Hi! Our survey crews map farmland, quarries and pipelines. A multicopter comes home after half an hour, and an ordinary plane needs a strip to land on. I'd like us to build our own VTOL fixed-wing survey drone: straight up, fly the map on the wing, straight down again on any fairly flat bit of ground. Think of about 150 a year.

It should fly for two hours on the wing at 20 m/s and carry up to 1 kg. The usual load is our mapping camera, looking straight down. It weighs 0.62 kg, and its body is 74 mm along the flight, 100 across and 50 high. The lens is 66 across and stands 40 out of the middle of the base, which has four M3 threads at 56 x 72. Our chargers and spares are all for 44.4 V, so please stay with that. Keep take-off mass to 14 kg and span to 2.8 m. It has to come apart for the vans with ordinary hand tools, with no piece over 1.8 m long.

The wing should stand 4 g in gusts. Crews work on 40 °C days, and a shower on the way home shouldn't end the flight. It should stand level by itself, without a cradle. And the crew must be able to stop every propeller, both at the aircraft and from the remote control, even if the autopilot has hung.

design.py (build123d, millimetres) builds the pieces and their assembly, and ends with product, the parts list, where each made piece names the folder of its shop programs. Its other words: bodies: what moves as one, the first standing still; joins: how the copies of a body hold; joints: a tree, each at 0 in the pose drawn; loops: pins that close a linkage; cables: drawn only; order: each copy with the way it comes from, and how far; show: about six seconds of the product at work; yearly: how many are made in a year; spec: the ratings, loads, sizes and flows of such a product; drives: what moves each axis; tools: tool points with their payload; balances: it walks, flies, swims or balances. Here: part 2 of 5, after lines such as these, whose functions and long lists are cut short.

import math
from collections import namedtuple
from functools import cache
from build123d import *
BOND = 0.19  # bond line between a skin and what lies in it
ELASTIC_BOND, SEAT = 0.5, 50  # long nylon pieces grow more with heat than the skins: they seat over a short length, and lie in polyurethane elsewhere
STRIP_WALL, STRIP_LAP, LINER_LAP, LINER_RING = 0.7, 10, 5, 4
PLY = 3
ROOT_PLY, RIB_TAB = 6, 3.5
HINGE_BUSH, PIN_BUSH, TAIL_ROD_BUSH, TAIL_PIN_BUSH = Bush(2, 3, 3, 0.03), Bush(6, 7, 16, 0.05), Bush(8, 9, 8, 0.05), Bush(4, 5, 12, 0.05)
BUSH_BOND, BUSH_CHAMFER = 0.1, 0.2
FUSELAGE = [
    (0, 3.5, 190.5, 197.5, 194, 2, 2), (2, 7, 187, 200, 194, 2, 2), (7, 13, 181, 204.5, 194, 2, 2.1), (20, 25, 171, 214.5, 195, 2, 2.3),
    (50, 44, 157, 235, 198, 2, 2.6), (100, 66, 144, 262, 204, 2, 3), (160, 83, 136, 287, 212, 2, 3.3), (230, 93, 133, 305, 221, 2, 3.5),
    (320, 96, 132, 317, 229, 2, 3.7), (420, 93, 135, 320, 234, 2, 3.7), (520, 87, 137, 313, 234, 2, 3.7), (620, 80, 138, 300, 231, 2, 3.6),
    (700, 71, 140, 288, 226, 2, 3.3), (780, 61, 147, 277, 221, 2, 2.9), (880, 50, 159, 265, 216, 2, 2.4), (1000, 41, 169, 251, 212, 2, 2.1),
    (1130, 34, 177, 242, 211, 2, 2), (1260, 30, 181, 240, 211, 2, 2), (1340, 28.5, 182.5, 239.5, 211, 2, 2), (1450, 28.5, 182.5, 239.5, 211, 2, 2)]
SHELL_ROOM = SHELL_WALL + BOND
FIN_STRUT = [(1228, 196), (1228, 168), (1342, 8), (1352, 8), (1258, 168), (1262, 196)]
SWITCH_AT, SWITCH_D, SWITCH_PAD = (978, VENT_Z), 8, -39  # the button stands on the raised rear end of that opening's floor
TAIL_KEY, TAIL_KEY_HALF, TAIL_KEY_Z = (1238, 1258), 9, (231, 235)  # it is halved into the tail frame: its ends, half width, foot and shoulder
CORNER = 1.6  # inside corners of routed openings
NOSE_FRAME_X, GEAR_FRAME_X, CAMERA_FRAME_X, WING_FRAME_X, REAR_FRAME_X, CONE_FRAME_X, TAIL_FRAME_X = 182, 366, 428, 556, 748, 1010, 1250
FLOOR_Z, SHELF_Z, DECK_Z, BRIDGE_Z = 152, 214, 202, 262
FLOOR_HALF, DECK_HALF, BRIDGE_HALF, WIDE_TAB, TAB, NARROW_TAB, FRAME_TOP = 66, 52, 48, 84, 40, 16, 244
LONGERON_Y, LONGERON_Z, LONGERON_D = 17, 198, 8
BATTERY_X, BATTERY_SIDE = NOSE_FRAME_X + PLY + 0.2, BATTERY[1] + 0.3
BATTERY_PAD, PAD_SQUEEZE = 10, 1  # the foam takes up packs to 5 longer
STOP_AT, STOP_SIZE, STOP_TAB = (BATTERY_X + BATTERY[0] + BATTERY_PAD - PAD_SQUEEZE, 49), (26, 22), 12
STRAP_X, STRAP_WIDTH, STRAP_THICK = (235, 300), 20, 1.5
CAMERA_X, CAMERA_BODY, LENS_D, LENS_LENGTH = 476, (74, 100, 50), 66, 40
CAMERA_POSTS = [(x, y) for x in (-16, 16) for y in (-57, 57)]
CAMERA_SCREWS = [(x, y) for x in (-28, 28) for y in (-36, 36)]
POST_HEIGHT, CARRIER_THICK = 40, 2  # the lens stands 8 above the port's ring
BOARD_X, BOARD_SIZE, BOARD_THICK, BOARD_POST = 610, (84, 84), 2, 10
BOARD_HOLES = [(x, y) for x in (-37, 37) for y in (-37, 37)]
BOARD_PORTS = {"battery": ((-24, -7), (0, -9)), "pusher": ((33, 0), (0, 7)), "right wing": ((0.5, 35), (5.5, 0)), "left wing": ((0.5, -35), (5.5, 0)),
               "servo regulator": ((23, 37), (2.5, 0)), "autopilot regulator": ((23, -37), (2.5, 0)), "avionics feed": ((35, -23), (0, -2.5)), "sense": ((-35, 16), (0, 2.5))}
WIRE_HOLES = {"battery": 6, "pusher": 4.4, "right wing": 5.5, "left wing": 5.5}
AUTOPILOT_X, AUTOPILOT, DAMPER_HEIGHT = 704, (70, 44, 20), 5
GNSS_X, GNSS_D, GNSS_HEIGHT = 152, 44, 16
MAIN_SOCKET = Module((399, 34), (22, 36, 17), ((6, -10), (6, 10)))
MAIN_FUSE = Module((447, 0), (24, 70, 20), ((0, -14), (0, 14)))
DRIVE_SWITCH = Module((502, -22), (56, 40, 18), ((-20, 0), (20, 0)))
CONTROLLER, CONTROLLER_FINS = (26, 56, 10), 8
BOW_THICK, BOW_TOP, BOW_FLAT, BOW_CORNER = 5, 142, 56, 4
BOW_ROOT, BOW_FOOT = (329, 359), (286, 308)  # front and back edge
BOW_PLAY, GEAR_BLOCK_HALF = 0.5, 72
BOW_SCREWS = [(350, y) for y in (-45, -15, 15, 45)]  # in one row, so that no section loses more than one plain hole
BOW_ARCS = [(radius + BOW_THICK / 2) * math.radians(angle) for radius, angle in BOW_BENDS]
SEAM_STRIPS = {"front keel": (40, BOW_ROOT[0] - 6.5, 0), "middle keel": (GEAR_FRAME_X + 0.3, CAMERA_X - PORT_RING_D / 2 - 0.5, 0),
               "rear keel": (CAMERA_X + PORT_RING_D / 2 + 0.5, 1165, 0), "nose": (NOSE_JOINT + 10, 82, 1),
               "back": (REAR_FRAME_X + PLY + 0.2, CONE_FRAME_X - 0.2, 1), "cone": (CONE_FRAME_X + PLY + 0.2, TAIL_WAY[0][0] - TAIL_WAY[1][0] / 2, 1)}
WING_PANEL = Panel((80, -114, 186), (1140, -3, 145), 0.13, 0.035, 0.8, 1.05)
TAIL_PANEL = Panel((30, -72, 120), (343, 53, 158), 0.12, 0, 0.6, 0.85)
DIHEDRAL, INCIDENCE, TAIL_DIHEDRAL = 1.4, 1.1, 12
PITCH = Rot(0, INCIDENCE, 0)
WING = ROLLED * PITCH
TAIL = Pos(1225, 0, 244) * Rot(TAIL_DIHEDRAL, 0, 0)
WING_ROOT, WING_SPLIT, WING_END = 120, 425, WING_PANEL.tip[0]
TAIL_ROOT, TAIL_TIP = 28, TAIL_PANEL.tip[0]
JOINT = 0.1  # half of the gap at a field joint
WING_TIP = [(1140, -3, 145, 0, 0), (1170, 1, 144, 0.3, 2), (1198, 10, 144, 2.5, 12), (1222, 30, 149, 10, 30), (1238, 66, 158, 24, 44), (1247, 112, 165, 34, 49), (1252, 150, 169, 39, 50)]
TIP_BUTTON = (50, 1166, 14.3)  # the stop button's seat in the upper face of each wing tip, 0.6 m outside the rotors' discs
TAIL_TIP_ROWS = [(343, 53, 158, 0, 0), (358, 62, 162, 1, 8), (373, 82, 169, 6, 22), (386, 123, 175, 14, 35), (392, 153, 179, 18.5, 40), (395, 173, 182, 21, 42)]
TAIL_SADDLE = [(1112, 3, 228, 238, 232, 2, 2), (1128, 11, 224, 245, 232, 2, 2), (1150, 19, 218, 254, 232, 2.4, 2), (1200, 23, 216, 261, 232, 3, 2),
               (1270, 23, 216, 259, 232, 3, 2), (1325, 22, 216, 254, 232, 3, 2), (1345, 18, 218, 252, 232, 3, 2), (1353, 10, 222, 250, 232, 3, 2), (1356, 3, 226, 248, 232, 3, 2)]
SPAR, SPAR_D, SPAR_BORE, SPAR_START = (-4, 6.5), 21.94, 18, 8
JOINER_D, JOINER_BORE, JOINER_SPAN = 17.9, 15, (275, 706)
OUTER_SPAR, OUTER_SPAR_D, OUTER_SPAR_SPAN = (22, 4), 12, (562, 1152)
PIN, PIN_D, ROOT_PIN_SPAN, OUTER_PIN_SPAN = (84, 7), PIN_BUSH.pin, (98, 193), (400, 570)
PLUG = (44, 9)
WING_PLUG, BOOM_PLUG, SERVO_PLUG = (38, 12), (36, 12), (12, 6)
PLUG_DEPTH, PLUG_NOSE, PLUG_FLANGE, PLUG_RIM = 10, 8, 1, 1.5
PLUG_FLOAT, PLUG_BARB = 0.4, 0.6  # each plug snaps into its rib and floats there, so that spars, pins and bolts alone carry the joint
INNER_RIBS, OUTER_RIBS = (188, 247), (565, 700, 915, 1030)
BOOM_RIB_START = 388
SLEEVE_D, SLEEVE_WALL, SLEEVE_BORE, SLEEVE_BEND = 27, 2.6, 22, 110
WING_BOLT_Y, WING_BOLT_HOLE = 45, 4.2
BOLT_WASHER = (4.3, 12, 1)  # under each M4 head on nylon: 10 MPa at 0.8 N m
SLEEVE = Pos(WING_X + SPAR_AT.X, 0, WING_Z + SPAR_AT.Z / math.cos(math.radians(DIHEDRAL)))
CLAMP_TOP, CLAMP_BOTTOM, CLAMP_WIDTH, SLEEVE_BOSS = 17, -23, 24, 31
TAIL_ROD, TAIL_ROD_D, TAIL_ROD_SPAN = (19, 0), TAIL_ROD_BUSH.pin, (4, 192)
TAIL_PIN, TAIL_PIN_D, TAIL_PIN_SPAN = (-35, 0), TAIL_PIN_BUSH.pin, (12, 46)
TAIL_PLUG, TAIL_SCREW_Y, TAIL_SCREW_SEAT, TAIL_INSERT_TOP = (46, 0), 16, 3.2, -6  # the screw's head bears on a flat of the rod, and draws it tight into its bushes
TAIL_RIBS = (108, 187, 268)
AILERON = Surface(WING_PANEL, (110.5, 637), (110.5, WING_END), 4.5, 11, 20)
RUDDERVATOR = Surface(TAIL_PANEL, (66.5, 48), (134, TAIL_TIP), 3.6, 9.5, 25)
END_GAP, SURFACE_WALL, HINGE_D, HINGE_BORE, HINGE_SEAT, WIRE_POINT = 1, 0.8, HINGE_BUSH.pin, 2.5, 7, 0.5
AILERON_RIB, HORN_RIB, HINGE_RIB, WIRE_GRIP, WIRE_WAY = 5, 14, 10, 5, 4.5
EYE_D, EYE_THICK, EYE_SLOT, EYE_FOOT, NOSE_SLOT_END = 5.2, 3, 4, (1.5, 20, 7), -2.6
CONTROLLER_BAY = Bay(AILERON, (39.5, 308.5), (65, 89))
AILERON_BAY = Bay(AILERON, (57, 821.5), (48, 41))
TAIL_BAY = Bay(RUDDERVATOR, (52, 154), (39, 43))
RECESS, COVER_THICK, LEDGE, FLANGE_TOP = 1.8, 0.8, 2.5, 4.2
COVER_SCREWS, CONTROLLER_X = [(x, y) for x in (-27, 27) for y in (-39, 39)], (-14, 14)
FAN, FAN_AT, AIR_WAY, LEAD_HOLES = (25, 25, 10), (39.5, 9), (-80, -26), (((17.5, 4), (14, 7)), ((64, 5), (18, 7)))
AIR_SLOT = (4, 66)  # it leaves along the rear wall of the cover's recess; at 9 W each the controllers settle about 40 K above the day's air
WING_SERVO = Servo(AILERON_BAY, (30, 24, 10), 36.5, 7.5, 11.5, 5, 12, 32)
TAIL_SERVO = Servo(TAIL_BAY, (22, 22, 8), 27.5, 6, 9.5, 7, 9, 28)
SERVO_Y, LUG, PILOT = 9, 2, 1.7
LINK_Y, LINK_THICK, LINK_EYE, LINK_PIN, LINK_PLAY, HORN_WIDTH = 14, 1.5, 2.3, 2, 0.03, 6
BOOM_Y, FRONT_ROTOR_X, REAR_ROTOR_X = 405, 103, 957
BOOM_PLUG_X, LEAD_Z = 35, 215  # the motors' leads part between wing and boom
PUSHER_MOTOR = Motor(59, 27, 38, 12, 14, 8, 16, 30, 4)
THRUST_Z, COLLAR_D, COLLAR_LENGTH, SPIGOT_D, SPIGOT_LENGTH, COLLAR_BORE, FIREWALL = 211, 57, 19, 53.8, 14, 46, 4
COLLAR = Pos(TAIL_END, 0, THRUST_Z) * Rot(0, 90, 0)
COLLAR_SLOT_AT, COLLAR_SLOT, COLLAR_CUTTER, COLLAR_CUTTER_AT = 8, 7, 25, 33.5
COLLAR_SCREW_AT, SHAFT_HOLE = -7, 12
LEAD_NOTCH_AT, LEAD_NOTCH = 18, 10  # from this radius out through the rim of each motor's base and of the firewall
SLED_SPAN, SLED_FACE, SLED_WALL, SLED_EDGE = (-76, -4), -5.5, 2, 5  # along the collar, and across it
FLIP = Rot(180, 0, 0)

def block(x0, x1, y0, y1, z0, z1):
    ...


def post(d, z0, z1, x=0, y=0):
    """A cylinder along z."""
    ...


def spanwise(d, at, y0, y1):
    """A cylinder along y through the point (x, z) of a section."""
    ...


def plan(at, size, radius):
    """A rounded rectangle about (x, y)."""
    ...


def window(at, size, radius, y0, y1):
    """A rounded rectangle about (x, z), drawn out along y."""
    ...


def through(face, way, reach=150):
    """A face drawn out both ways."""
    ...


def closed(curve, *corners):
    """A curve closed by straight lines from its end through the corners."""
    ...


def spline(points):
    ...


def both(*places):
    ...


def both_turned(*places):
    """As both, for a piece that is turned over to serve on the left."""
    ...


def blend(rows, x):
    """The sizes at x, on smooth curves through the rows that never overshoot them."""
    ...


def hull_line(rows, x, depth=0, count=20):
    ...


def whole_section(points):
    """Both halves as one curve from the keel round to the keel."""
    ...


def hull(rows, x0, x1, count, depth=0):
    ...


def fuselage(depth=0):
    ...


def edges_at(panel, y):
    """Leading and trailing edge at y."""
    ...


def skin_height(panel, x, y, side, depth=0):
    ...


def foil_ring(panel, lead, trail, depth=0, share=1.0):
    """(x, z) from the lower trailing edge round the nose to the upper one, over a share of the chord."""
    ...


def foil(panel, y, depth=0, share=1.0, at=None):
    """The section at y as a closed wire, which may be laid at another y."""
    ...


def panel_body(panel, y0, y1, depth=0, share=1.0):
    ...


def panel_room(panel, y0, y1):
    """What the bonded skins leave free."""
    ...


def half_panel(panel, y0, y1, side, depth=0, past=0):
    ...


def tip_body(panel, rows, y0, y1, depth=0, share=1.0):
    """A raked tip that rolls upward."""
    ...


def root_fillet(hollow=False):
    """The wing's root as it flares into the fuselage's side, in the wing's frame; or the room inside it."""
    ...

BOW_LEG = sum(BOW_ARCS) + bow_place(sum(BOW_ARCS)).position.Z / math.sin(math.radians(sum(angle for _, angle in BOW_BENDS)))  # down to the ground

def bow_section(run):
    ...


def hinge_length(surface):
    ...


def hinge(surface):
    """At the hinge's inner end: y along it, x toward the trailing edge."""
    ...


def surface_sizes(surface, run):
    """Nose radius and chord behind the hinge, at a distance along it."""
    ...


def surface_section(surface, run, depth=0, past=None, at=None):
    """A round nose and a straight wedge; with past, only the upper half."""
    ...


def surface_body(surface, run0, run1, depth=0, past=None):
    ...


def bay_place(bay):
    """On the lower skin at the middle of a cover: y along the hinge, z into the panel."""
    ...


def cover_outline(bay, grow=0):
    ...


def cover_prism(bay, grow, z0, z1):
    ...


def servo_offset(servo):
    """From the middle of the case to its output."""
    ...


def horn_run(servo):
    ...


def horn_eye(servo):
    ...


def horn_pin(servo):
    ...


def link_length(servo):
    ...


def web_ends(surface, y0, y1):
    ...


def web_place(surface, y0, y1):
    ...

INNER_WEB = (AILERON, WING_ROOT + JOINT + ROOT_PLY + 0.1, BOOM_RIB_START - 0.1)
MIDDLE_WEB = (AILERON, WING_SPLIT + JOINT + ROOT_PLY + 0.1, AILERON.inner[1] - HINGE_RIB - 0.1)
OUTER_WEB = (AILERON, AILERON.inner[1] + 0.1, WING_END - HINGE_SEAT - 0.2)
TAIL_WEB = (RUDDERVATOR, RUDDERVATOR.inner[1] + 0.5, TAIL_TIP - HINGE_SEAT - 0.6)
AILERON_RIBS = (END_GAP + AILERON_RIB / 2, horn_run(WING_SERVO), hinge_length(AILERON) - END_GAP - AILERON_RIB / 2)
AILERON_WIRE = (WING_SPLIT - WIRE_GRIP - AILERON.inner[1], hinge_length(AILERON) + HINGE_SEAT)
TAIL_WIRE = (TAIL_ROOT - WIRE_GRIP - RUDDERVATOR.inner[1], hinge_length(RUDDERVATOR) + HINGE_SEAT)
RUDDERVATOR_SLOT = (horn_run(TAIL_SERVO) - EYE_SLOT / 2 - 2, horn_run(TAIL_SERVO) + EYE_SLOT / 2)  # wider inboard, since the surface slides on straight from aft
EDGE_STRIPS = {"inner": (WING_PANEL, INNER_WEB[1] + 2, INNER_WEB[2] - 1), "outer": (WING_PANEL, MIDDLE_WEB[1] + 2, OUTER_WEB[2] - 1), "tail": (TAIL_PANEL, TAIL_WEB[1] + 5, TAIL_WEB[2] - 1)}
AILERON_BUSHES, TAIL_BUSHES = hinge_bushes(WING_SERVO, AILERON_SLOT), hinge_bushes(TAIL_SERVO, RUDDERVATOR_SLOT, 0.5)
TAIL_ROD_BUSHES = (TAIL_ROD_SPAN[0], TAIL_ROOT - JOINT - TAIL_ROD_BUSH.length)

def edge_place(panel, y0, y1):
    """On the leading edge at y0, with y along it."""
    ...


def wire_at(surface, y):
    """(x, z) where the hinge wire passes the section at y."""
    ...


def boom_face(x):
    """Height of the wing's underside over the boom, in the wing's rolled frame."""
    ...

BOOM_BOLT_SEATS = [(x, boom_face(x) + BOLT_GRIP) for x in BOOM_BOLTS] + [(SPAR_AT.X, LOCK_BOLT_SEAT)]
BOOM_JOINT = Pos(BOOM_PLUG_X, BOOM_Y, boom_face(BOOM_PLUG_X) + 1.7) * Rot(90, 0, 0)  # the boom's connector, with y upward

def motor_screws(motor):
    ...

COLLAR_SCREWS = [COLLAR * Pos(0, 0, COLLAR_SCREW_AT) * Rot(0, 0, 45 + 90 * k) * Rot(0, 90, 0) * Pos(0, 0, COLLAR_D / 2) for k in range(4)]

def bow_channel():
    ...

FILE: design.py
def frame_place(x):
    return Location(Plane((x, 0, 0), x_dir=(0, 1, 0), z_dir=(1, 0, 0)))


def strip_top(x):
    """Just above the edges of the keel's strip, where it passes a frame."""
    lines = [hull_line(FUSELAGE, at, SHELL_ROOM + STRIP_WALL, 200) for at in (x, x + PLY)]
    return max(next(p.Z for p in line if p.Y > STRIP_LAP) for line in lines) + 0.1


def frame(x, top=None, windows=(), tabs=(), longerons=False):
    """A frame drawn in (y, z). windows: (centre, size, radius); tabs: (z, width) of the trays that it takes."""
    centre = Vector(0, 0, blend(FUSELAGE, x)[3])
    fore, aft = ([Vector(0, p.Y, p.Z) for p in hull_line(FUSELAGE, at, SHELL_ROOM - 0.02)] for at in (x, x + PLY))
    outline = whole_section([min(pair, key=lambda p: (p - centre).length) for pair in zip(fore, aft)])
    with BuildPart() as plate:
        with BuildSketch():
            add(Face(outline.moved(frame_place(0).inverse())))
            if top:
                with Locations((0, top + 100)):
                    Rectangle(300, 200, mode=Mode.SUBTRACT)
            for at, size, radius in windows:
                add(plan(at, size, radius), mode=Mode.SUBTRACT)
            for z, width in tabs:
                with Locations((0, z + PLY / 2)):
                    Rectangle(width + 0.2, PLY + 0.2, mode=Mode.SUBTRACT)
            if any(x0 < x + PLY and x < x1 and not crown for x0, x1, crown in SEAM_STRIPS.values()):
                add(plan((0, strip_top(x) - 5), (2 * STRIP_LAP + 1, 10), 0), mode=Mode.SUBTRACT)
            if longerons:
                with Locations((-LONGERON_Y, LONGERON_Z), (LONGERON_Y, LONGERON_Z)):
                    Circle(LONGERON_D / 2 + 0.1, mode=Mode.SUBTRACT)
        extrude(amount=PLY)
    return plate.part


def make_nose_frame():
    return frame(NOSE_FRAME_X, FRAME_TOP, [((y, 185), (54, 40), 10) for y in (-36, 36)] + [((y, 229), (36, 16), 6) for y in (-52, 52)], [(FLOOR_Z, TAB), (SHELF_Z, TAB)])


def make_gear_frame():
    return frame(GEAR_FRAME_X, FRAME_TOP, [((0, FLOOR_Z + 100), (2 * FLOOR_HALF + 10, 200), 4), *(((y, 222), (10, 22), 4) for y in (-82, 82))])


def make_camera_frame():
    """Holds up the floor ahead of the camera, and the bridge; the camera slides out through it."""
    opening = ((0, (FLOOR_Z + BRIDGE_Z - 10) / 2), (2 * FLOOR_HALF + 3, BRIDGE_Z - 10 - FLOOR_Z), 1.5)
    return frame(CAMERA_FRAME_X, BRIDGE_Z + PLY, [opening, *(((y, 220), (10, 22), 4) for y in (-79, 79))], [(BRIDGE_Z, WIDE_TAB)])


def make_wing_frame():
    windows = [((0, 234), (52, 42), 8), *(((y, 176), (54, 26), 8) for y in (-35, 35)), *(((y, 215), (12, 32), 5) for y in (-68, 68))]
    return frame(WING_FRAME_X, BRIDGE_Z + PLY, windows, [(FLOOR_Z, TAB), (DECK_Z, NARROW_TAB), (BRIDGE_Z, TAB)], True)


def make_rear_frame():
    return frame(REAR_FRAME_X, None, [((0, 236), (84, 48), 20), ((0, 173), (76, 30), 12)], [(DECK_Z, NARROW_TAB)], True)


def make_cone_frame():
    return frame(CONE_FRAME_X, None, [((0, 224), (48, 28), 13), ((0, 184), (22, 14), 6)], [], True)


def make_tail_frame():
    notches = [((0, FIN_STRUT[0][1] - 15), (PLY + 0.2, 30), 0), ((0, TAIL_KEY_Z[1] + 4.9), (2 * TAIL_KEY_HALF + 0.2, 10), 0)]
    return frame(TAIL_FRAME_X, None, [((0, 217), (34, 22), 10), *notches], [], True)


def make_fin_strut():
    with BuildPart() as strut:
        with BuildSketch(Plane.XZ):
            Polygon(*FIN_STRUT, align=None)
        extrude(amount=PLY / 2, both=True)
    return strut.part


def tray(half_outline, windows=(), holes=()):
    with BuildPart() as plate:
        with BuildSketch():
            Polygon(*[(x, -y) for x, y in half_outline], *half_outline[::-1], align=None)
            for at, size, radius in windows:
                add(plan(at, size, radius), mode=Mode.SUBTRACT)
            for at, d in holes:
                with Locations(at):
                    Circle(d / 2, mode=Mode.SUBTRACT)
        extrude(amount=PLY)
    return plate.part


def make_floor():
    """Carries the batteries and the camera."""
    front, back = NOSE_FRAME_X + PLY, WING_FRAME_X
    notch = STRAP_WIDTH / 2 + 0.2
    notches = [corner for x in STRAP_X for corner in ((x - notch, FLOOR_HALF), (x - notch, BATTERY_SIDE), (x + notch, BATTERY_SIDE), (x + notch, FLOOR_HALF))]
    outline = [(front - PLY, TAB / 2), (front, TAB / 2), (front, FLOOR_HALF), *notches, (420, FLOOR_HALF), (510, FLOOR_HALF - 3), (back, FLOOR_HALF - 9), (back, TAB / 2), (back + PLY, TAB / 2)]
    windows = [((x, y), (44, 38), 8) for x in (222, 280) for y in (-32, 32)] + [((389, 0), (22, 56), 8)]
    windows += [((STOP_AT[0] + PLY / 2, y), (PLY + 0.2, STOP_TAB + 0.2), 0) for y in (-STOP_AT[1], STOP_AT[1])]
    return tray(outline, windows, [((CAMERA_X, 0), LENS_D + 6), *(((CAMERA_X + x, y), 3.4) for x, y in CAMERA_POSTS)])


def make_battery_stop():
    with BuildPart() as stop:
        with BuildSketch():
            Rectangle(*STOP_SIZE, align=(Align.CENTER, Align.MIN))
            fillet(vertices().group_by(Axis.Y)[-1], 4)
            Rectangle(STOP_TAB, PLY, align=(Align.CENTER, Align.MAX))
        extrude(amount=PLY)
    return stop.part


def make_battery_pad():
    with BuildPart() as pad:
        with BuildSketch():
            RectangleRounded(*STOP_SIZE, 4, align=(Align.CENTER, Align.MIN))
        extrude(amount=BATTERY_PAD)
    return pad.part


def module_screws(module):
    return [(module.at[0] + x, module.at[1] + y) for x, y in module.screws]


SOCKET_MOUTH = MAIN_SOCKET.at[0] - MAIN_SOCKET.size[0] / 2
BRIDGE_SCREWS = [*((x, s * y) for s in (1, -1) for x, y in module_screws(MAIN_SOCKET)), *module_screws(MAIN_FUSE), *module_screws(DRIVE_SWITCH)]


def make_power_bridge():
    """Lies in notches of the camera frame and the wing frame."""
    front, ahead, behind = MAIN_SOCKET.at[1] + MAIN_SOCKET.size[1] / 2, CAMERA_FRAME_X - 0.1, CAMERA_FRAME_X + PLY + 0.1
    outline = [(SOCKET_MOUTH, front), (ahead, front), (ahead, WIDE_TAB / 2), (behind, WIDE_TAB / 2), (behind, BRIDGE_HALF), (515, BRIDGE_HALF), (532, 34),
               (WING_FRAME_X - 0.1, 34), (WING_FRAME_X - 0.1, TAB / 2), (WING_FRAME_X + PLY, TAB / 2)]
    return tray(outline, [((492, 21), (48, 32), 8), ((410, 0), (26, 22), 6)], [(at, 3.4) for at in BRIDGE_SCREWS])


def make_avionics_deck():
    front, back = WING_FRAME_X + PLY, REAR_FRAME_X
    outline = [(front - PLY, NARROW_TAB / 2), (front, NARROW_TAB / 2), (front, DECK_HALF), (back, DECK_HALF), (back, NARROW_TAB / 2), (back + PLY, NARROW_TAB / 2)]
    return tray(outline, [((BOARD_X, y), (54, 18), 6) for y in (-35, 35)] + [((BOARD_X + 6, 0), (70, 26), 6), ((AUTOPILOT_X, 0), (36, 18), 6)], [((BOARD_X + x, y), 3.4) for x, y in BOARD_HOLES])


def make_nose_shelf():
    return tray([(126, 22), (142, 48), (NOSE_FRAME_X, 48), (NOSE_FRAME_X, TAB / 2), (NOSE_FRAME_X + PLY, TAB / 2)], holes=[((GNSS_X, 0), 20)])


def make_camera_carrier():
    with BuildPart() as carrier:
        with BuildSketch():
            RectangleRounded(CAMERA_BODY[0] + 4, 126, 8)
            Circle(LENS_D / 2 + 1, mode=Mode.SUBTRACT)
            with Locations(*CAMERA_POSTS, *CAMERA_SCREWS):
                Circle(1.7, mode=Mode.SUBTRACT)
            with Locations((0, -45), (0, 45)):
                SlotOverall(40, 12, mode=Mode.SUBTRACT)
        extrude(amount=CARRIER_THICK)
    return carrier.part


def make_power_board():
    with BuildPart() as board:
        with BuildSketch():
            RectangleRounded(*BOARD_SIZE, 3)
            with Locations(*BOARD_HOLES):
                Circle(1.6, mode=Mode.SUBTRACT)
            for port, d in WIRE_HOLES.items():
                at, step = map(Vector, BOARD_PORTS[port])
                with Locations(at - step, at + step):
                    Circle(d / 2, mode=Mode.SUBTRACT)
        extrude(amount=BOARD_THICK)
    return board.part


def make_gear_block():
    with BuildPart() as seat:
        add(block(BOW_ROOT[0] - 6, GEAR_FRAME_X - 0.1, -GEAR_BLOCK_HALF, GEAR_BLOCK_HALF, 120, FLOOR_Z))
        add(fuselage(SHELL_ROOM), mode=Mode.INTERSECT)
        add(bow_channel(), mode=Mode.SUBTRACT)
        with BuildSketch(Plane.XY.offset(BOW_TOP + 2)):
            with Locations([(sum(BOW_ROOT) / 2, y) for y in (-30, 0, 30)]):
                RectangleRounded(30, 18, 4)
        extrude(amount=10, mode=Mode.SUBTRACT)
        add([post(5, BOW_TOP - 1, FLOOR_Z + 1, x, y) for x, y in BOW_SCREWS], mode=Mode.SUBTRACT)
    return seat.part


def make_landing_bow():
    with BuildPart() as bow:
        add(block(*BOW_ROOT, 0, BOW_FLAT, BOW_TOP - BOW_THICK, BOW_TOP))
        for start, arc in zip((0, BOW_ARCS[0]), BOW_ARCS):
            add(Solid.make_loft([bow_section(start + arc * k / 8) for k in range(9)]))
        add(Solid.make_loft([bow_section(sum(BOW_ARCS)), bow_section(BOW_LEG)], ruled=True))
        fillet(bow.faces().sort_by(Axis.Z)[0].edges().sort_by(SortBy.LENGTH)[:2], BOW_CORNER)
        mirror(about=Plane.XZ)
        with Locations([Pos(x, y, BOW_TOP - BOW_THICK) * FLIP for x, y in BOW_SCREWS]):
            Hole(2.25, BOW_THICK + 1)
    return bow.part


def make_motor_collar():
    """The pusher's firewall; the cooling air leaves by its four slots."""
    outer, spigot, bore, face = COLLAR_D / 2, SPIGOT_D / 2, COLLAR_BORE / 2, COLLAR_LENGTH - FIREWALL
    with BuildPart() as collar:
        with BuildSketch(Plane.XZ):
            Polygon((SHAFT_HOLE / 2, face), (bore, face), (bore, -SPIGOT_LENGTH), (spigot - 0.8, -SPIGOT_LENGTH), (spigot, 0.8 - SPIGOT_LENGTH), (spigot, 0), (outer, 0),
                    (outer, COLLAR_LENGTH - 0.5), (outer - 0.5, COLLAR_LENGTH), (SHAFT_HOLE / 2, COLLAR_LENGTH), align=None)
        revolve(axis=Axis.Z)
        with BuildSketch(Plane.XY.offset(COLLAR_SLOT_AT - COLLAR_SLOT / 2)):
            with PolarLocations(COLLAR_CUTTER_AT, 4):
                Circle(COLLAR_CUTTER / 2)
        extrude(amount=COLLAR_SLOT, mode=Mode.SUBTRACT)
        with Locations([(x, y, COLLAR_LENGTH) for x, y in motor_screws(PUSHER_MOTOR)]):
            Hole(2.25, FIREWALL)
        with BuildSketch(Plane.XY.offset(COLLAR_LENGTH)):
            SlotCenterPoint((-outer, 0), (-LEAD_NOTCH_AT, 0), LEAD_NOTCH)
        extrude(amount=-FIREWALL - 0.5, mode=Mode.SUBTRACT)
        add([post(3, -6, 0).moved(COLLAR.inverse() * place) for place in COLLAR_SCREWS], mode=Mode.SUBTRACT)
    return collar.part


def make_controller_sled():
    """Holds the pusher's controller in the cooling air, and comes out with the collar. With the controller peeled off, a key reaches the motor's screws on both sides of it"""
    half, back = CONTROLLER[0] / 2 + 0.3, SLED_FACE - SLED_WALL
    with BuildPart() as sled:
        add(block(-COLLAR_BORE, COLLAR_BORE, back, SLED_EDGE, -SPIGOT_LENGTH, SLED_SPAN[1]) & post(COLLAR_BORE - 0.2, *SLED_SPAN))
        add(block(-half - SLED_WALL, half + SLED_WALL, back, SLED_EDGE, *SLED_SPAN))
        add(block(-half, half, SLED_FACE, SLED_EDGE, *SLED_SPAN), mode=Mode.SUBTRACT)
    return sled.part


def make_wing_sleeve():
    """One tube across the fuselage, kinked for the dihedral and reamed from both ends."""
    with BuildPart() as sleeve:
        with BuildLine() as path:
            end = (Rot(DIHEDRAL, 0, 0) * Pos(0, WING_ROOT - 1, 0)).position
            FilletPolyline((0, -end.Y, end.Z), (0, 0, 0), end, radius=SLEEVE_BEND)
        with BuildSketch(Plane(path.line @ 0, z_dir=path.line % 0)):
            Circle(SLEEVE_D / 2)
            Circle(SLEEVE_D / 2 - SLEEVE_WALL, mode=Mode.SUBTRACT)
        sweep()
        chamfer(sleeve.edges().filter_by(GeomType.CIRCLE).filter_by(lambda edge: abs(edge.arc_center.Y) > WING_BOLT_Y and edge.radius == SLEEVE_D / 2), 0.5)
        add([spanwise(SLEEVE_BORE, (0, 0), SPAR_START - 1, WING_ROOT).moved(place) for place in both_turned(Rot(DIHEDRAL, 0, 0))], mode=Mode.SUBTRACT)
        add([post(WING_BOLT_HOLE, -20, 20).moved(place) for place in both(Rot(DIHEDRAL, 0, 0) * Pos(0, WING_BOLT_Y, 0))], mode=Mode.SUBTRACT)
    return sleeve.part


def make_sleeve_clamp():
    """Ties the sleeve to the wing frame, and takes the bolt that holds an inner wing."""
    back = WING_FRAME_X - SLEEVE.position.X
    with BuildPart() as clamp:
        with BuildSketch(Plane.XZ):
            Polygon((-8, CLAMP_BOTTOM), (back, CLAMP_BOTTOM), (back, CLAMP_TOP), (-8, CLAMP_TOP), (-16, 8), (-16, -8), align=None)
            Circle(SLEEVE_D / 2 + 0.1, mode=Mode.SUBTRACT)
        extrude(amount=CLAMP_WIDTH / 2, both=True)
        chamfer(clamp.edges().filter_by(GeomType.CIRCLE), 0.5)
        add([post(4.5, CLAMP_BOTTOM, CLAMP_TOP), post(5, CLAMP_BOTTOM, CLAMP_BOTTOM + 8)], mode=Mode.SUBTRACT)
    return clamp.part


@cache
def make_right_root_fairing():
    with BuildPart() as fairing:
        add(root_fillet())
        add(root_fillet(hollow=True), mode=Mode.SUBTRACT)
        add([spanwise(SLEEVE_BOSS, SPAR, 60, WING_ROOT - 1), spanwise(PIN_BUSH.d + 5, PIN, ROOT_PIN_SPAN[0] - 2.5, WING_ROOT - 1),
             window(PLUG, (WING_PLUG[0] + 4, WING_PLUG[1] + 4), 3, WING_ROOT - PLUG_DEPTH - 1.5, WING_ROOT - 1)])
        add(fuselage(-0.1).moved(WING.inverse()), mode=Mode.SUBTRACT)
        add(fuselage(-ELASTIC_BOND).moved(WING.inverse()) - block(SPAR[0] - SEAT / 2, SPAR[0] + SEAT / 2, 0, WING_ROOT, -60, 60), mode=Mode.SUBTRACT)
        add([spanwise(SLEEVE_D + 0.2, SPAR, 50, WING_ROOT), pin_socket(PIN_BUSH, PIN, ROOT_PIN_SPAN[0], WING_ROOT), socket_seat(PLUG, WING_PLUG, WING_ROOT)], mode=Mode.SUBTRACT)
        add(window(*lightening(WING_PANEL, WING_ROOT, *AIR_WAY), WING_ROOT - 4, WING_ROOT), mode=Mode.SUBTRACT)
    return fairing.part


def make_left_root_fairing():
    return mirror(make_right_root_fairing(), Plane.XZ)


def grown(size, by):
    return size[0] + 2 * by, size[1] + 2 * by


def socket_seat(at, size, y):
    """For a socket whose joint is at y: the way of its leads, its seat on a shoulder, and room for the plug's flange."""
    steps = ((-1.2, PLUG_DEPTH + 8), (0.1, PLUG_DEPTH), (PLUG_RIM + PLUG_FLOAT + 0.2, PLUG_FLANGE + 0.2))
    way, seat, mouth = (window(at, grown(size, by), 1.5, y - depth, y + JOINT) for by, depth in steps)
    return way + seat + mouth


def bush_seat(bush, y0, y1=None, at=(0, 0)):
    """The bore for a bush that starts at y0; it may run on to y1."""
    return spanwise(bush.d + 2 * BUSH_BOND, at, y0, y0 + bush.length if y1 is None else y1)


def pin_socket(bush, at, tip, y):
    """A bush's seat at the joint y, and room behind it up to the pin's tip."""
    return bush_seat(bush, y - JOINT - bush.length, y, at) + spanwise(bush.pin + 0.5, at, tip - 0.5, y)


def make_tail_saddle():
    stub = panel_body(TAIL_PANEL, 8, TAIL_ROOT - JOINT).moved(TAIL)
    sockets = [bush_seat(TAIL_ROD_BUSH, TAIL_ROD_BUSHES[0], TAIL_ROOT, TAIL_ROD), spanwise(TAIL_ROD_D + 0.4, TAIL_ROD, TAIL_ROD_SPAN[0] - 0.5, TAIL_ROOT),
               pin_socket(TAIL_PIN_BUSH, TAIL_PIN, TAIL_PIN_SPAN[0], TAIL_ROOT), socket_seat(TAIL_PLUG, SERVO_PLUG, TAIL_ROOT),
               spanwise(WIRE_WAY, wire_at(RUDDERVATOR, TAIL_ROOT - WIRE_GRIP / 2), TAIL_ROOT - WIRE_GRIP, TAIL_ROOT),
               *(post(d, z0, z1, TAIL_ROD[0], TAIL_SCREW_Y) for d, z0, z1 in ((3.4, -8, 8), (6.2, 0, 20), (4, -20, TAIL_INSERT_TOP)))]
    with BuildPart() as saddle:
        add(hull(TAIL_SADDLE, TAIL_SADDLE[0][0], TAIL_SADDLE[-1][0], 24))
        add([stub, stub.mirror(Plane.XZ)])
        room = hull(TAIL_SADDLE, 1135, 1342, 18, 2)
        add([room & block(x0, x1, -17, 17, 225, 270) for x0, x1 in ((1140, 1184), (1196, 1234), (TAIL_KEY[1] + 1, 1338))], mode=Mode.SUBTRACT)
        add(fuselage(-0.1), mode=Mode.SUBTRACT)
        add(block(*TAIL_KEY, -TAIL_KEY_HALF, TAIL_KEY_HALF, TAIL_KEY_Z[0], 245))
        add(block(TAIL_FRAME_X - 0.1, TAIL_FRAME_X + PLY + 0.1, -TAIL_KEY_HALF, TAIL_KEY_HALF, *TAIL_KEY_Z), mode=Mode.SUBTRACT)
        for socket in sockets:
            add([socket.moved(TAIL), socket.moved(TAIL).mirror(Plane.XZ)], mode=Mode.SUBTRACT)
    return saddle.part


# ================================================================ wing and tail panels
def cover_opening(bay):
    place = bay_place(bay)
    along = Plane(place).y_dir
    return cover_outline(bay, 0.2).moved(Pos(*bay.centre) * Rot(0, 0, -math.degrees(math.atan2(along.X, along.Y))))


def surface_opening(surface):
    """The fixed skin ends along the hinge."""
    (xa, ya), (xb, yb) = surface.inner, surface.outer
    slope = (xb - xa) / (yb - ya)
    x = xa - surface.overhang * math.hypot(1, slope)
    face = Face(Wire.make_polygon([(x, ya), (220, ya), (220, yb + 20), (x + slope * (yb + 20 - ya), yb + 20)]))
    return face.fillet_2d(CORNER, face.vertices())


def link_opening(servo):
    pin, along = horn_pin(servo).position, Plane(hinge(servo.bay.surface)).y_dir
    return plan((4 - servo.slot / 2, 0), (servo.slot + 8, HORN_WIDTH + 2), 3).moved(Pos(pin.X, pin.Y) * Rot(0, 0, -math.degrees(math.atan2(along.X, along.Y))))


def bolt_openings():
    return [Face(Wire.make_circle(BOLT_WASHER[1] / 2 + 0.5, Plane(((PITCH.inverse() * Pos(x, 0, 18)).position.X, BOOM_Y)))) for x, _ in BOOM_BOLT_SEATS]


def boom_openings():
    holes = [Face(Wire.make_circle(2.5, Plane(((PITCH.inverse() * Pos(x, 0, boom_face(x))).position.X, BOOM_Y)))) for x, _ in BOOM_BOLT_SEATS]
    return [*holes, plan((BOOM_PLUG_X, BOOM_Y), grown(BOOM_PLUG, PLUG_RIM + 1), CORNER)]


# Each skin: its panel, from and to, upper or lower, and what is routed out of it
SKINS = {
    "inner upper": lambda: (WING_PANEL, WING_ROOT + JOINT, WING_SPLIT - JOINT, 1, bolt_openings()),
    "inner lower": lambda: (WING_PANEL, WING_ROOT + JOINT, WING_SPLIT - JOINT, -1, [cover_opening(CONTROLLER_BAY), *boom_openings()]),
    "outer upper": lambda: (WING_PANEL, WING_SPLIT + JOINT, WING_END - JOINT, 1, [link_opening(WING_SERVO), surface_opening(AILERON)]),
    "outer lower": lambda: (WING_PANEL, WING_SPLIT + JOINT, WING_END - JOINT, -1, [cover_opening(AILERON_BAY), surface_opening(AILERON)]),
    "tail upper": lambda: (TAIL_PANEL, TAIL_ROOT + JOINT, TAIL_TIP - JOINT, 1, [link_opening(TAIL_SERVO), surface_opening(RUDDERVATOR)]),
    "tail lower": lambda: (TAIL_PANEL, TAIL_ROOT + JOINT, TAIL_TIP - JOINT, -1, [cover_opening(TAIL_BAY), surface_opening(RUDDERVATOR)])}


@cache
def skin(name):
    panel, y0, y1, side, openings = SKINS[name]()
    with BuildPart() as sheet:
        add(half_panel(panel, y0, y1, side))
        add(half_panel(panel, y0 - 1, y1 + 1, side, panel.wall, 1), mode=Mode.SUBTRACT)
        for face in openings:
            add(through(face, (0, 0, 1)), mode=Mode.SUBTRACT)
    return sheet.part


def make_right_inner_upper_skin():
    return skin("inner upper")


def make_left_inner_upper_skin():
    return mirror(skin("inner upper"), Plane.XZ)


def make_right_inner_lower_skin():
    return skin("inner lower")


def make_left_inner_lower_skin():
    return mirror(skin("inner lower"), Plane.XZ)


def make_right_outer_upper_skin():
    return skin("outer upper")


def make_left_outer_upper_skin():
    return mirror(skin("outer upper"), Plane.XZ)


def make_right_outer_lower_skin():
    return skin("outer lower")


def make_left_outer_lower_skin():
    return mirror(skin("outer lower"), Plane.XZ)


def make_right_tail_upper_skin():
    return skin("tail upper")


def make_left_tail_upper_skin():
    return mirror(skin("tail upper"), Plane.XZ)


def make_right_tail_lower_skin():
    return skin("tail lower")


def make_left_tail_lower_skin():
    return mirror(skin("tail lower"), Plane.XZ)


@cache
def edge_strip(name):
    """A channel behind the seam of a leading edge."""
    panel, y0, y1 = EDGE_STRIPS[name]
    own, depth = edge_place(panel, y0, y1).inverse(), panel.wall + BOND
    with BuildPart() as strip:
        add(block(0, STRIP_LAP, 0, (own * Pos(edges_at(panel, y1)[0], y1, 0)).position.Y, -30, 30))
        add(panel_body(panel, y0 - 10, y1 + 5, depth, 0.95).moved(own), mode=Mode.INTERSECT)
        add(panel_body(panel, y0 - 10, y1 + 5, depth + STRIP_WALL, 0.9).moved(own), mode=Mode.SUBTRACT)
    return strip.part


def make_right_inner_edge_strip():
    return edge_strip("inner")


def make_left_inner_edge_strip():
    return mirror(edge_strip("inner"), Plane.XZ)


def make_right_outer_edge_strip():
    return edge_strip("outer")


def make_left_outer_edge_strip():
    return mirror(edge_strip("outer"), Plane.XZ)


def make_tail_edge_strip():
    return edge_strip("tail")


def lightening(panel, y, x0, x1, rim=4.5):
    """A window (centre, size, radius) that leaves a rim under both skins."""
    top = min(skin_height(panel, x, y, 1) for x in (x0 + 2, x1 - 2)) - rim
    bottom = max(skin_height(panel, x, y, -1) for x in (x0 + 2, x1 - 2)) + rim
    return ((x0 + x1) / 2, (top + bottom) / 2), (x1 - x0, top - bottom), min(4, (top - bottom) / 2 - 0.5)

def rib(surface, y, thick, tubes=(), spans=(), windows=(), whole=False, keyed=False):
    """The rib that starts at y, centred on its own thickness. tubes: ((x, z), d); spans: from and to of each window; windows: (centre, size) of other openings.
    A thin rib starts behind the edge strip and has a tab in the web; whole, it runs on behind the web. keyed: the first tube's hole has a flat."""
    panel, end = surface.panel, rib_end(surface, y)
    with BuildPart() as plate:
        with BuildSketch(Plane.XZ):
            add(Face(closed(spline([Vector(*p) for p in foil_ring(panel, *edges_at(panel, y + thick), panel.wall + BOND, 0.9)]))))
            if thick == PLY:
                add(plan((edges_at(panel, y + thick)[0], 0), (2 * STRIP_LAP + 3, 100), 0), mode=Mode.SUBTRACT)
                add(plan((end + PLY / 2 + 0.1, tab_top(surface, y) + 20), (PLY + 0.2, 40), 0), mode=Mode.SUBTRACT)
            if not whole:
                add(plan((end + PLY + 100, 0), (200, 100), 0), mode=Mode.SUBTRACT)
            for at, d in tubes:
                with Locations(at):
                    Circle(d / 2 + 0.1, mode=Mode.SUBTRACT)
            if keyed:
                (x, z), d = tubes[0]
                with Locations(Pos(x, z) * Rot(0, 0, INCIDENCE * (panel == WING_PANEL)) * Pos(0, d / 4 + 0.05)):
                    Rectangle(d, d / 4 + 0.2, align=(Align.CENTER, Align.MIN))
            for span in spans:
                add(plan(*lightening(panel, y + thick, *span)), mode=Mode.SUBTRACT)
            for at, size in windows:
                add(plan(at, size, 1.5), mode=Mode.SUBTRACT)
        extrude(amount=thick / 2, both=True)
    return plate.part


def rib_end(surface, y):
    """Where a rib meets the web."""
    return web_ends(surface, y - 0.2, y)[0].X - PLY / 2 - 0.1


def tab_top(surface, y):
    return skin_height(surface.panel, rib_end(surface, y), y, -1, surface.panel.wall + BOND) + RIB_TAB


def make_root_rib():
    return rib(AILERON, WING_ROOT + JOINT, ROOT_PLY, [(SPAR, SPAR_D), (PIN, PIN_D)], [AIR_WAY], [(PLUG, grown(WING_PLUG, PLUG_FLOAT))], whole=True)


def make_inner_rib_a():
    return rib(AILERON, INNER_RIBS[0], PLY, [(SPAR, SPAR_D), (PIN, PIN_D)], [(-76, -24), (16, 72)])


def make_inner_rib_b():
    """Closes the controllers' bay, and carries their fan."""
    return rib(AILERON, INNER_RIBS[1], PLY, [(SPAR, SPAR_D), (FAN_AT, FAN[0] - 2)], windows=LEAD_HOLES)


def make_outer_root_rib():
    tubes = [(SPAR, JOINER_D), (PIN, PIN_D), (wire_at(AILERON, WING_SPLIT), WIRE_WAY)]
    return rib(AILERON, WING_SPLIT + JOINT, ROOT_PLY, tubes, [(-56, -22)], [(PLUG, grown(SERVO_PLUG, PLUG_FLOAT))], whole=True)


def make_outer_rib_a():
    tubes = [(SPAR, JOINER_D), (OUTER_SPAR, OUTER_SPAR_D), (PIN, PIN_D), (wire_at(AILERON, OUTER_RIBS[0]), HINGE_D + 1)]
    return rib(AILERON, OUTER_RIBS[0], PLY, tubes, [(-44, -20), (35, 74)], whole=True)


def make_outer_rib_b():
    return rib(AILERON, OUTER_RIBS[1], PLY, [(SPAR, JOINER_D), (OUTER_SPAR, OUTER_SPAR_D)], [(35, 80)], keyed=True)


def make_outer_rib_c():
    return rib(AILERON, OUTER_RIBS[2], PLY, [(OUTER_SPAR, OUTER_SPAR_D)], [(-8, 10), (35, 80)])


def make_outer_rib_d():
    return rib(AILERON, OUTER_RIBS[3], PLY, [(OUTER_SPAR, OUTER_SPAR_D)], [(35, 78)])


def make_tail_rib_a():
    return rib(RUDDERVATOR, TAIL_RIBS[0], PLY, [(TAIL_ROD, TAIL_ROD_D)], [(-20, 8), (30, 56)])


def make_tail_rib_b():
    return rib(RUDDERVATOR, TAIL_RIBS[1], PLY, [(TAIL_ROD, TAIL_ROD_D)], [(30, 70)], keyed=True)


def make_tail_rib_c():
    return rib(RUDDERVATOR, TAIL_RIBS[2], PLY, [], [(44, 82)])


def web(surface, y0, y1, ribs, servo=None):
    """The rear web, drawn along its own length, with a slot for each rib's tab and a notch under the link."""
    place, (a, b) = web_place(surface, y0, y1), web_ends(surface, y0, y1)
    runs = [(b - a).length * k / 6 for k in range(7)]

    def height(run, side):
        faces = [(place * Pos(run, y, 0)).position for y in (-PLY / 2, PLY / 2)]
        return side * min(side * skin_height(surface.panel, p.X, p.Y, side, surface.panel.wall + BOND - 0.02) for p in faces)

    with BuildPart() as plate:
        with BuildSketch(Plane.XZ):
            top, bottom = (spline([Vector(run, height(run, side)) for run in runs]) for side in (1, -1))
            add(Face(Wire([bottom, Edge.make_line(bottom @ 1, top @ 1), top, Edge.make_line(top @ 0, bottom @ 0)])))
            lean = math.atan2(b.X - a.X, b.Y - a.Y)
            with Locations([((y + PLY / 2 - y0) / math.cos(lean), tab_top(surface, y) + 0.1) for y in ribs]):
                Rectangle(PLY * (1 + math.sin(lean)) / math.cos(lean) + 0.2, 10, align=(Align.CENTER, Align.MAX), mode=Mode.SUBTRACT)
            if servo:
                run = (place.inverse() * horn_pin(servo)).position.X
                with Locations((run, height(run, 1))):
                    Rectangle(5, 4, mode=Mode.SUBTRACT)
        extrude(amount=PLY / 2, both=True)
    return plate.part


def make_inner_web():
    return web(*INNER_WEB, INNER_RIBS)


def make_middle_web():
    return web(*MIDDLE_WEB, OUTER_RIBS[:1])


def make_outer_web():
    return web(*OUTER_WEB, OUTER_RIBS[1:], WING_SERVO)


def make_tail_web():
    return web(*TAIL_WEB, TAIL_RIBS, TAIL_SERVO)


@cache
def make_right_boom_rib():
    """The inner wing's end: it carries the boom and its plug, and takes the outer wing's pin and plug."""
    end, upright = WING_SPLIT - JOINT, PITCH.inverse()
    half, (length, width) = BOOM_PLUG[0] / 2 + 4, grown(BOOM_PLUG, PLUG_FLOAT)
    plug_room = [window((0, 0), grown((length, width), PLUG_RIM + 0.2), 1.5, -5, JOINT), window((0, 0), (length, width), 1.5, 0, PLUG_DEPTH),
                 block(-half, half, JOINT + ROOT_PLY, 22, -width / 2 - 0.5, BOOM_Y - BOOM_RIB_START + 1)]
    with BuildPart() as hardpoint:
        add(panel_room(WING_PANEL, BOOM_RIB_START, end))
        add([spanwise(SPAR_D + 0.2, SPAR, BOOM_RIB_START, end), pin_socket(PIN_BUSH, PIN, BOOM_RIB_START, WING_SPLIT), socket_seat(PLUG, SERVO_PLUG, WING_SPLIT)], mode=Mode.SUBTRACT)
        add(spanwise(WIRE_WAY, wire_at(AILERON, end), WING_SPLIT - WIRE_GRIP - 0.3, end), mode=Mode.SUBTRACT)
        add([window(*lightening(WING_PANEL, end, *span, 3), BOOM_RIB_START, end - 2) for span in ((-68, -54), (-36, -19), (92, 106), (127, 142))], mode=Mode.SUBTRACT)
        add([room.moved(upright * BOOM_JOINT) for room in plug_room], mode=Mode.SUBTRACT)
        for x, seat in BOOM_BOLT_SEATS:
            add([post(4.5, -20, seat, x, BOOM_Y).moved(upright), post(BOLT_WASHER[1] + 0.6, seat, 40, x, BOOM_Y).moved(upright)], mode=Mode.SUBTRACT)
    return hardpoint.part


def make_left_boom_rib():
    return mirror(make_right_boom_rib(), Plane.XZ)


def hinge_bore(surface, run0, run1):
    """With a lead-in where the wire enters, at run0."""
    mouth = Solid.make_cone(HINGE_BORE / 2 + 1.5, HINGE_BORE / 2 - 0.1, 1.6, Plane((0, run0 - 0.7, 0), z_dir=(0, 1, 0)))
    return (spanwise(HINGE_BORE, (0, 0), run0, run1) + mouth).moved(hinge(surface))


def hinge_eye(servo):
    """Bonded to the back of the web; the hinge wire runs through it."""
    back, (thick, width, height) = PLY / 2 + 0.05 - servo.bay.surface.web, EYE_FOOT
    with BuildPart() as eye:
        add([block(back, back + thick, -width / 2, width / 2, -height / 2, height / 2), block(back, 0, -EYE_THICK / 2, EYE_THICK / 2, -EYE_D / 2, EYE_D / 2)])
        add(spanwise(EYE_D, (0, 0), -EYE_THICK / 2, EYE_THICK / 2))
        add(bush_seat(HINGE_BUSH, -EYE_THICK, EYE_THICK), mode=Mode.SUBTRACT)
    return eye.part


def make_aileron_hinge_eye():
    return hinge_eye(WING_SERVO)


def make_tail_hinge_eye():
    return hinge_eye(TAIL_SERVO)


@cache
def make_right_hinge_rib():
    """Closes the aileron's cut-out, and is its inner hinge."""
    end = AILERON.inner[1]
    with BuildPart() as plate:
        add(panel_room(WING_PANEL, end - HINGE_RIB, end))
        add([spanwise(JOINER_D + 0.2, SPAR, end - 20, end), spanwise(OUTER_SPAR_D + 0.2, OUTER_SPAR, end - 20, end), hinge_bore(AILERON, -HINGE_RIB, 1)], mode=Mode.SUBTRACT)
        add([bush_seat(HINGE_BUSH, AILERON_BUSHES.rib, 1).moved(hinge(AILERON)), block(-100, edges_at(WING_PANEL, end)[0] + STRIP_LAP + 1.5, end - 20, end, -30, 30)], mode=Mode.SUBTRACT)
        add([window(*lightening(WING_PANEL, end, *span, 3.5), end - 20, end) for span in ((-38, -17), (32, 64), (68, 94))], mode=Mode.SUBTRACT)
    return plate.part


def make_left_hinge_rib():
    return mirror(make_right_hinge_rib(), Plane.XZ)


@cache
def make_right_tail_root_rib():
    start, end = TAIL_ROOT + JOINT, RUDDERVATOR.inner[1]
    with BuildPart() as plate:
        add(panel_room(TAIL_PANEL, start, end))
        add([spanwise(TAIL_ROD_D + 0.2, TAIL_ROD, 0, end), spanwise(TAIL_PIN_D + 0.2, TAIL_PIN, 0, end), hinge_bore(RUDDERVATOR, TAIL_WIRE[0] + WIRE_GRIP - 0.4, 2)], mode=Mode.SUBTRACT)
        add(bush_seat(HINGE_BUSH, TAIL_BUSHES.rib, 2).moved(hinge(RUDDERVATOR)), mode=Mode.SUBTRACT)
        add([window(TAIL_PLUG, grown(SERVO_PLUG, PLUG_FLOAT), 1.5, 0, end), window(TAIL_PLUG, grown(SERVO_PLUG, 1.8), 1.5, start + ROOT_PLY, end)], mode=Mode.SUBTRACT)
        add([window(*lightening(TAIL_PANEL, end, *span, 2.4), 0, end) for span in ((-54, -40), (-30, 12), (26, 36))], mode=Mode.SUBTRACT)
        add(window(*lightening(TAIL_PANEL, start, 72, 96, 2.2), 0, end - 1.5), mode=Mode.SUBTRACT)
    return plate.part


def make_left_tail_root_rib():
    return mirror(make_right_tail_root_rib(), Plane.XZ)


def tip(surface, rows, hollow_to, way, wire, bushes, spar=False):
    """A hollow tip with a spigot for the skins and a seat for the hinge wire; way: from and to of the opening in its root."""
    panel, start, length = surface.panel, rows[0][0], hinge_length(surface)
    with BuildPart() as shell:
        add(tip_body(panel, rows, start + 0.05, rows[-1][0]))
        add(Solid.extrude(Face(foil(panel, start, panel.wall + BOND + 0.1, 0.95, start + 1)), (0, -HINGE_SEAT - 1, 0)) & block(-100, rib_end(surface, start - HINGE_SEAT), 0, start + 5, -30, 30))
        add(tip_body(panel, rows, start + 2.5, hollow_to, 1.3, 0.68), mode=Mode.SUBTRACT)
        add(window(*lightening(panel, start, *way, 2.6), start - HINGE_SEAT, start + 4), mode=Mode.SUBTRACT)
        if spar:
            add(spanwise(OUTER_SPAR_D + 3, OUTER_SPAR, start + 1, OUTER_SPAR_SPAN[1]))
            add(spanwise(OUTER_SPAR_D + 0.2, OUTER_SPAR, start - HINGE_SEAT, OUTER_SPAR_SPAN[1] + 0.5), mode=Mode.SUBTRACT)
        seat = spanwise(HINGE_BORE, (0, 0), length, wire[1] + 0.3) + bush_seat(HINGE_BUSH, length - 1, bushes.tip + HINGE_BUSH.length)
        add(seat.moved(hinge(surface)), mode=Mode.SUBTRACT)
    return shell.part


@cache
def make_right_wing_tip():
    x, y, seat = TIP_BUTTON
    with BuildPart() as shell:
        add(tip(AILERON, WING_TIP, 1226, (33, 88), AILERON_WIRE, AILERON_BUSHES, spar=True))
        add(post(SWITCH_D + 6, seat - 4, seat - 0.2, x, y))  # thickens the skin round the stop button
        add([post(SWITCH_D + 0.1, seat - 5, seat + 1, x, y), post(SWITCH_D + 3.6, seat, seat + 10, x, y)], mode=Mode.SUBTRACT)
    return shell.part


def make_left_wing_tip():
    return mirror(make_right_wing_tip(), Plane.XZ)


@cache
def make_right_tail_tip():
    return tip(RUDDERVATOR, TAIL_TIP_ROWS, 372, (68, 108), TAIL_WIRE, TAIL_BUSHES)


def make_left_tail_tip():
    return mirror(make_right_tail_tip(), Plane.XZ)


# ================================================================ bays, servos and control surfaces
def bay_frame(bay, additions=(), cuts=()):
    """A flange bonded round an opening in the lower skin, with a ledge for the recessed cover."""
    room = panel_room(bay.surface.panel, bay.centre[1] - 70, bay.centre[1] + 70).moved(bay_place(bay).inverse())
    with BuildPart() as seat:
        add(cover_prism(bay, 3, -2, FLANGE_TOP))
        add(cover_prism(bay, -LEDGE, -3, 40), mode=Mode.SUBTRACT)
        add(additions)
        add(room, mode=Mode.INTERSECT)
        add(room.moved(Pos(0, 0, -0.2)), mode=Mode.INTERSECT)  # clear of the upper skin
        add([cover_prism(bay, 0.2, -3, RECESS + COVER_THICK + 0.05), *cuts], mode=Mode.SUBTRACT)
    return seat.part


@cache
def make_right_controller_frame():
    wall = CONTROLLER_BAY.size[0] / 2 + 0.2
    outlet = block(wall - AIR_SLOT[0], wall, -AIR_SLOT[1] / 2, AIR_SLOT[1] / 2, 0, 10)
    return bay_frame(CONTROLLER_BAY, [post(7, 0, 10, x, y) for x, y in COVER_SCREWS], [outlet, *(post(PILOT, 0, 11, x, y) for x, y in COVER_SCREWS)])


def make_left_controller_frame():
    return mirror(make_right_controller_frame(), Plane.XZ)


def servo_screws(servo):
    """Where the screws' heads bear on the lugs, in the bay's frame."""
    return [(x * servo.screws / 2, SERVO_Y - servo.size[1] / 2, RECESS + COVER_THICK + 0.3 + (servo.size[2] - LUG) / 2) for x in (-1, 1)]


@cache
def servo_frame(servo):
    bay, axis = servo.bay, servo_offset(servo)
    inside = cover_prism(bay, -1.2, 0, 40)
    walls = cover_prism(bay, -1, 3, 40) - cover_prism(bay, -LEDGE, 0, 41)
    posts = [inside & block(*sorted((math.copysign(servo.size[0] / 2 + 0.3, x), 2 * x)), y - 4.5, y + 3, z + LUG, 39) for x, y, z in servo_screws(servo)]
    guide = inside & block(axis - 7, axis + 6, LINK_Y + LINK_THICK / 2 + 0.7, 40, 7, 39)  # keeps the link on the crank
    cuts = [post(PILOT, z, z + 7.5, x, y) for x, y, z in servo_screws(servo)]
    cuts += [block(axis, 40, LINK_Y - 1.2, LINK_Y + 1.2, 9, 40), spanwise(6, (-6, 9), -40, -10)]  # ways of the link and the lead
    return bay_frame(bay, [walls, *posts, guide], cuts)


def make_right_aileron_servo_frame():
    return servo_frame(WING_SERVO)


def make_left_aileron_servo_frame():
    return mirror(servo_frame(WING_SERVO), Plane.XZ)


def make_right_tail_servo_frame():
    return servo_frame(TAIL_SERVO)


def make_left_tail_servo_frame():
    return mirror(servo_frame(TAIL_SERVO), Plane.XZ)


def cover(bay, screws=(), slot=None):
    with BuildPart() as plate:
        with BuildSketch():
            add(cover_outline(bay))
            if screws:
                with Locations(*screws):
                    Circle(1.2, mode=Mode.SUBTRACT)
            if slot:
                add(plan((bay.size[0] / 2, 0), (2 * slot[0], slot[1]), 2), mode=Mode.SUBTRACT)
        extrude(amount=COVER_THICK / 2, both=True)
    return plate.part


def make_controller_cover():
    """Carries two speed controllers, and lets their cooling air out."""
    return cover(CONTROLLER_BAY, COVER_SCREWS, AIR_SLOT)


def make_aileron_servo_cover():
    return cover(AILERON_BAY)


def make_tail_servo_cover():
    return cover(TAIL_BAY)


def link(servo):
    length = link_length(servo)
    with BuildPart() as rod:
        with BuildSketch(Plane.XZ):
            with Locations((length / 2, 0)):
                Rectangle(length, 3)
            with Locations((0, 0), (length, 0)):
                Circle(LINK_EYE)
                Circle((LINK_PIN + LINK_PLAY) / 2, mode=Mode.SUBTRACT)
        extrude(amount=LINK_THICK / 2, both=True)
    return rod.part


def make_aileron_link():
    return link(WING_SERVO)


def make_tail_link():
    return link(TAIL_SERVO)


@cache
def horn_fork(servo):
    """Two cheeks that rise from the surface's upper face to the link's pin."""
    (x, z), radius = horn_eye(servo), surface_sizes(servo.bay.surface, horn_run(servo))[0]
    with BuildPart() as fork:
        with BuildSketch(Plane.XZ):
            with Locations((x, z)):
                Circle(LINK_EYE + 0.5)
            Polygon((-2.5, radius - 1.4), (16, radius - 3), (16, radius - 0.6), (x + 1.4, z + 2.3), (x - 2.4, z - 1.2), align=None)
        extrude(amount=HORN_WIDTH / 2, both=True)
        slot = LINK_THICK / 2 + 0.2
        add([block(-10, 3, -slot, slot, 0, 20), block(0, 20, -slot, slot, z - LINK_EYE - 0.3, 20), spanwise(LINK_PIN + 0.1, (x, z), -5, 5)], mode=Mode.SUBTRACT)
    return fork.part


def make_aileron_horn():
    run = horn_run(WING_SERVO)
    radius = surface_sizes(AILERON, run)[0]
    with BuildPart() as horn:
        add(horn_fork(WING_SERVO))
        with BuildSketch(Plane.XZ):
            Polygon((4, radius - 4), (24, radius - 4), (24, radius - 1.6), (4, radius + 1.2), align=None)
        extrude(amount=7, both=True)
        add(Solid.extrude(Face(surface_section(AILERON, run, -0.1, at=-10)), (0, 20, 0)), mode=Mode.SUBTRACT)
    return horn.part


def nose_slot():
    """Where the hinge eye enters the aileron."""
    return plan((NOSE_SLOT_END - 6, horn_run(WING_SERVO)), (12, EYE_SLOT), CORNER)


@cache
def make_aileron_skin_a():
    """The right aileron's upper skin, and the left one's lower skin."""
    length = hinge_length(AILERON)
    with BuildPart() as sheet:
        add(surface_body(AILERON, END_GAP, length - END_GAP, past=0))
        add(surface_body(AILERON, 0, length, SURFACE_WALL, past=1), mode=Mode.SUBTRACT)
        add(through(nose_slot(), (0, 0, 1)), mode=Mode.SUBTRACT)
    return sheet.part


def make_aileron_skin_b():
    return mirror(make_aileron_skin_a(), Plane.XZ)


def aileron_rib(run, bushes, thick=AILERON_RIB, slot=0, channel=None):
    """channel: from and to of a half round that runs on from the rib behind the seam of the aileron's nose."""
    depth = SURFACE_WALL + BOND - 0.02
    with BuildPart() as plate:
        if channel:
            add((surface_body(AILERON, *channel, depth + 0.03) & block(-10, -0.5, *channel, -10, 10)).moved(Pos(0, -run, 0)))
            add(surface_body(AILERON, channel[0] - 1, channel[1] + 1, depth + 0.9).moved(Pos(0, -run, 0)), mode=Mode.SUBTRACT)
        extrude(Face(surface_section(AILERON, run + thick / 2, depth, at=0)), amount=thick / 2, both=True)
        add([spanwise(HINGE_BORE, (0, 0), -thick, thick), *(bush_seat(HINGE_BUSH, start - run) for start in bushes)], mode=Mode.SUBTRACT)
        if slot:
            add(block(-10, EYE_D / 2 + 0.6, -slot / 2, slot / 2, -10, 10), mode=Mode.SUBTRACT)
        if min(bushes) > run - thick / 2 + 1:  # a lead-in for the wire
            add(Solid.make_cone(HINGE_BORE / 2 + 1, HINGE_BORE / 2 - 0.1, 1.1, Plane((0, -thick / 2, 0), z_dir=(0, 1, 0))), mode=Mode.SUBTRACT)
    return plate.part


def make_aileron_inner_rib():
    return aileron_rib(AILERON_RIBS[0], [AILERON_BUSHES.inner], channel=(AILERON_RIBS[0] + 2, AILERON_RIBS[1] - HORN_RIB / 2 - 0.2))


def make_aileron_horn_rib():
    return aileron_rib(AILERON_RIBS[1], [AILERON_BUSHES.before, AILERON_BUSHES.after], HORN_RIB, EYE_SLOT)


def make_aileron_outer_rib():
    return aileron_rib(AILERON_RIBS[2], [AILERON_BUSHES.outer], channel=(AILERON_RIBS[1] + HORN_RIB / 2 + 0.2, AILERON_RIBS[2] - 2))


@cache
def make_right_ruddervator():
    length, run, slot, bushes = hinge_length(RUDDERVATOR), horn_run(TAIL_SERVO), RUDDERVATOR_SLOT, TAIL_BUSHES
    seats = ((0, bushes.inner + HINGE_BUSH.length), (bushes.before, bushes.after + HINGE_BUSH.length), (bushes.outer, length))
    room = surface_body(RUDDERVATOR, -11, length + 21, 0.9) - [block(-10, x, y0, y1, -10, 10) for x, y0, y1 in ((3, -12, 8), (7, slot[0] - 5, slot[1] + 5), (3, length - 8, length + 22))]
    with BuildPart() as surface:
        add(surface_body(RUDDERVATOR, -10, length + 20))
        add(horn_fork(TAIL_SERVO).moved(Pos(0, run, 0)))
        add([room, block(-10, -1.8, *slot, -10, surface_sizes(RUDDERVATOR, run)[0]), spanwise(EYE_D + 3.6, (0, 0), *slot)], mode=Mode.SUBTRACT)
        add(block(0, 250, RUDDERVATOR.inner[1] + END_GAP, TAIL_TIP - END_GAP, -30, 30).moved(hinge(RUDDERVATOR).inverse()), mode=Mode.INTERSECT)
        add([spanwise(HINGE_BORE, (0, 0), -5, length + 5), *(bush_seat(HINGE_BUSH, *seat) for seat in seats)], mode=Mode.SUBTRACT)
    return surface.part


def make_left_ruddervator():
    return mirror(make_right_ruddervator(), Plane.XZ)
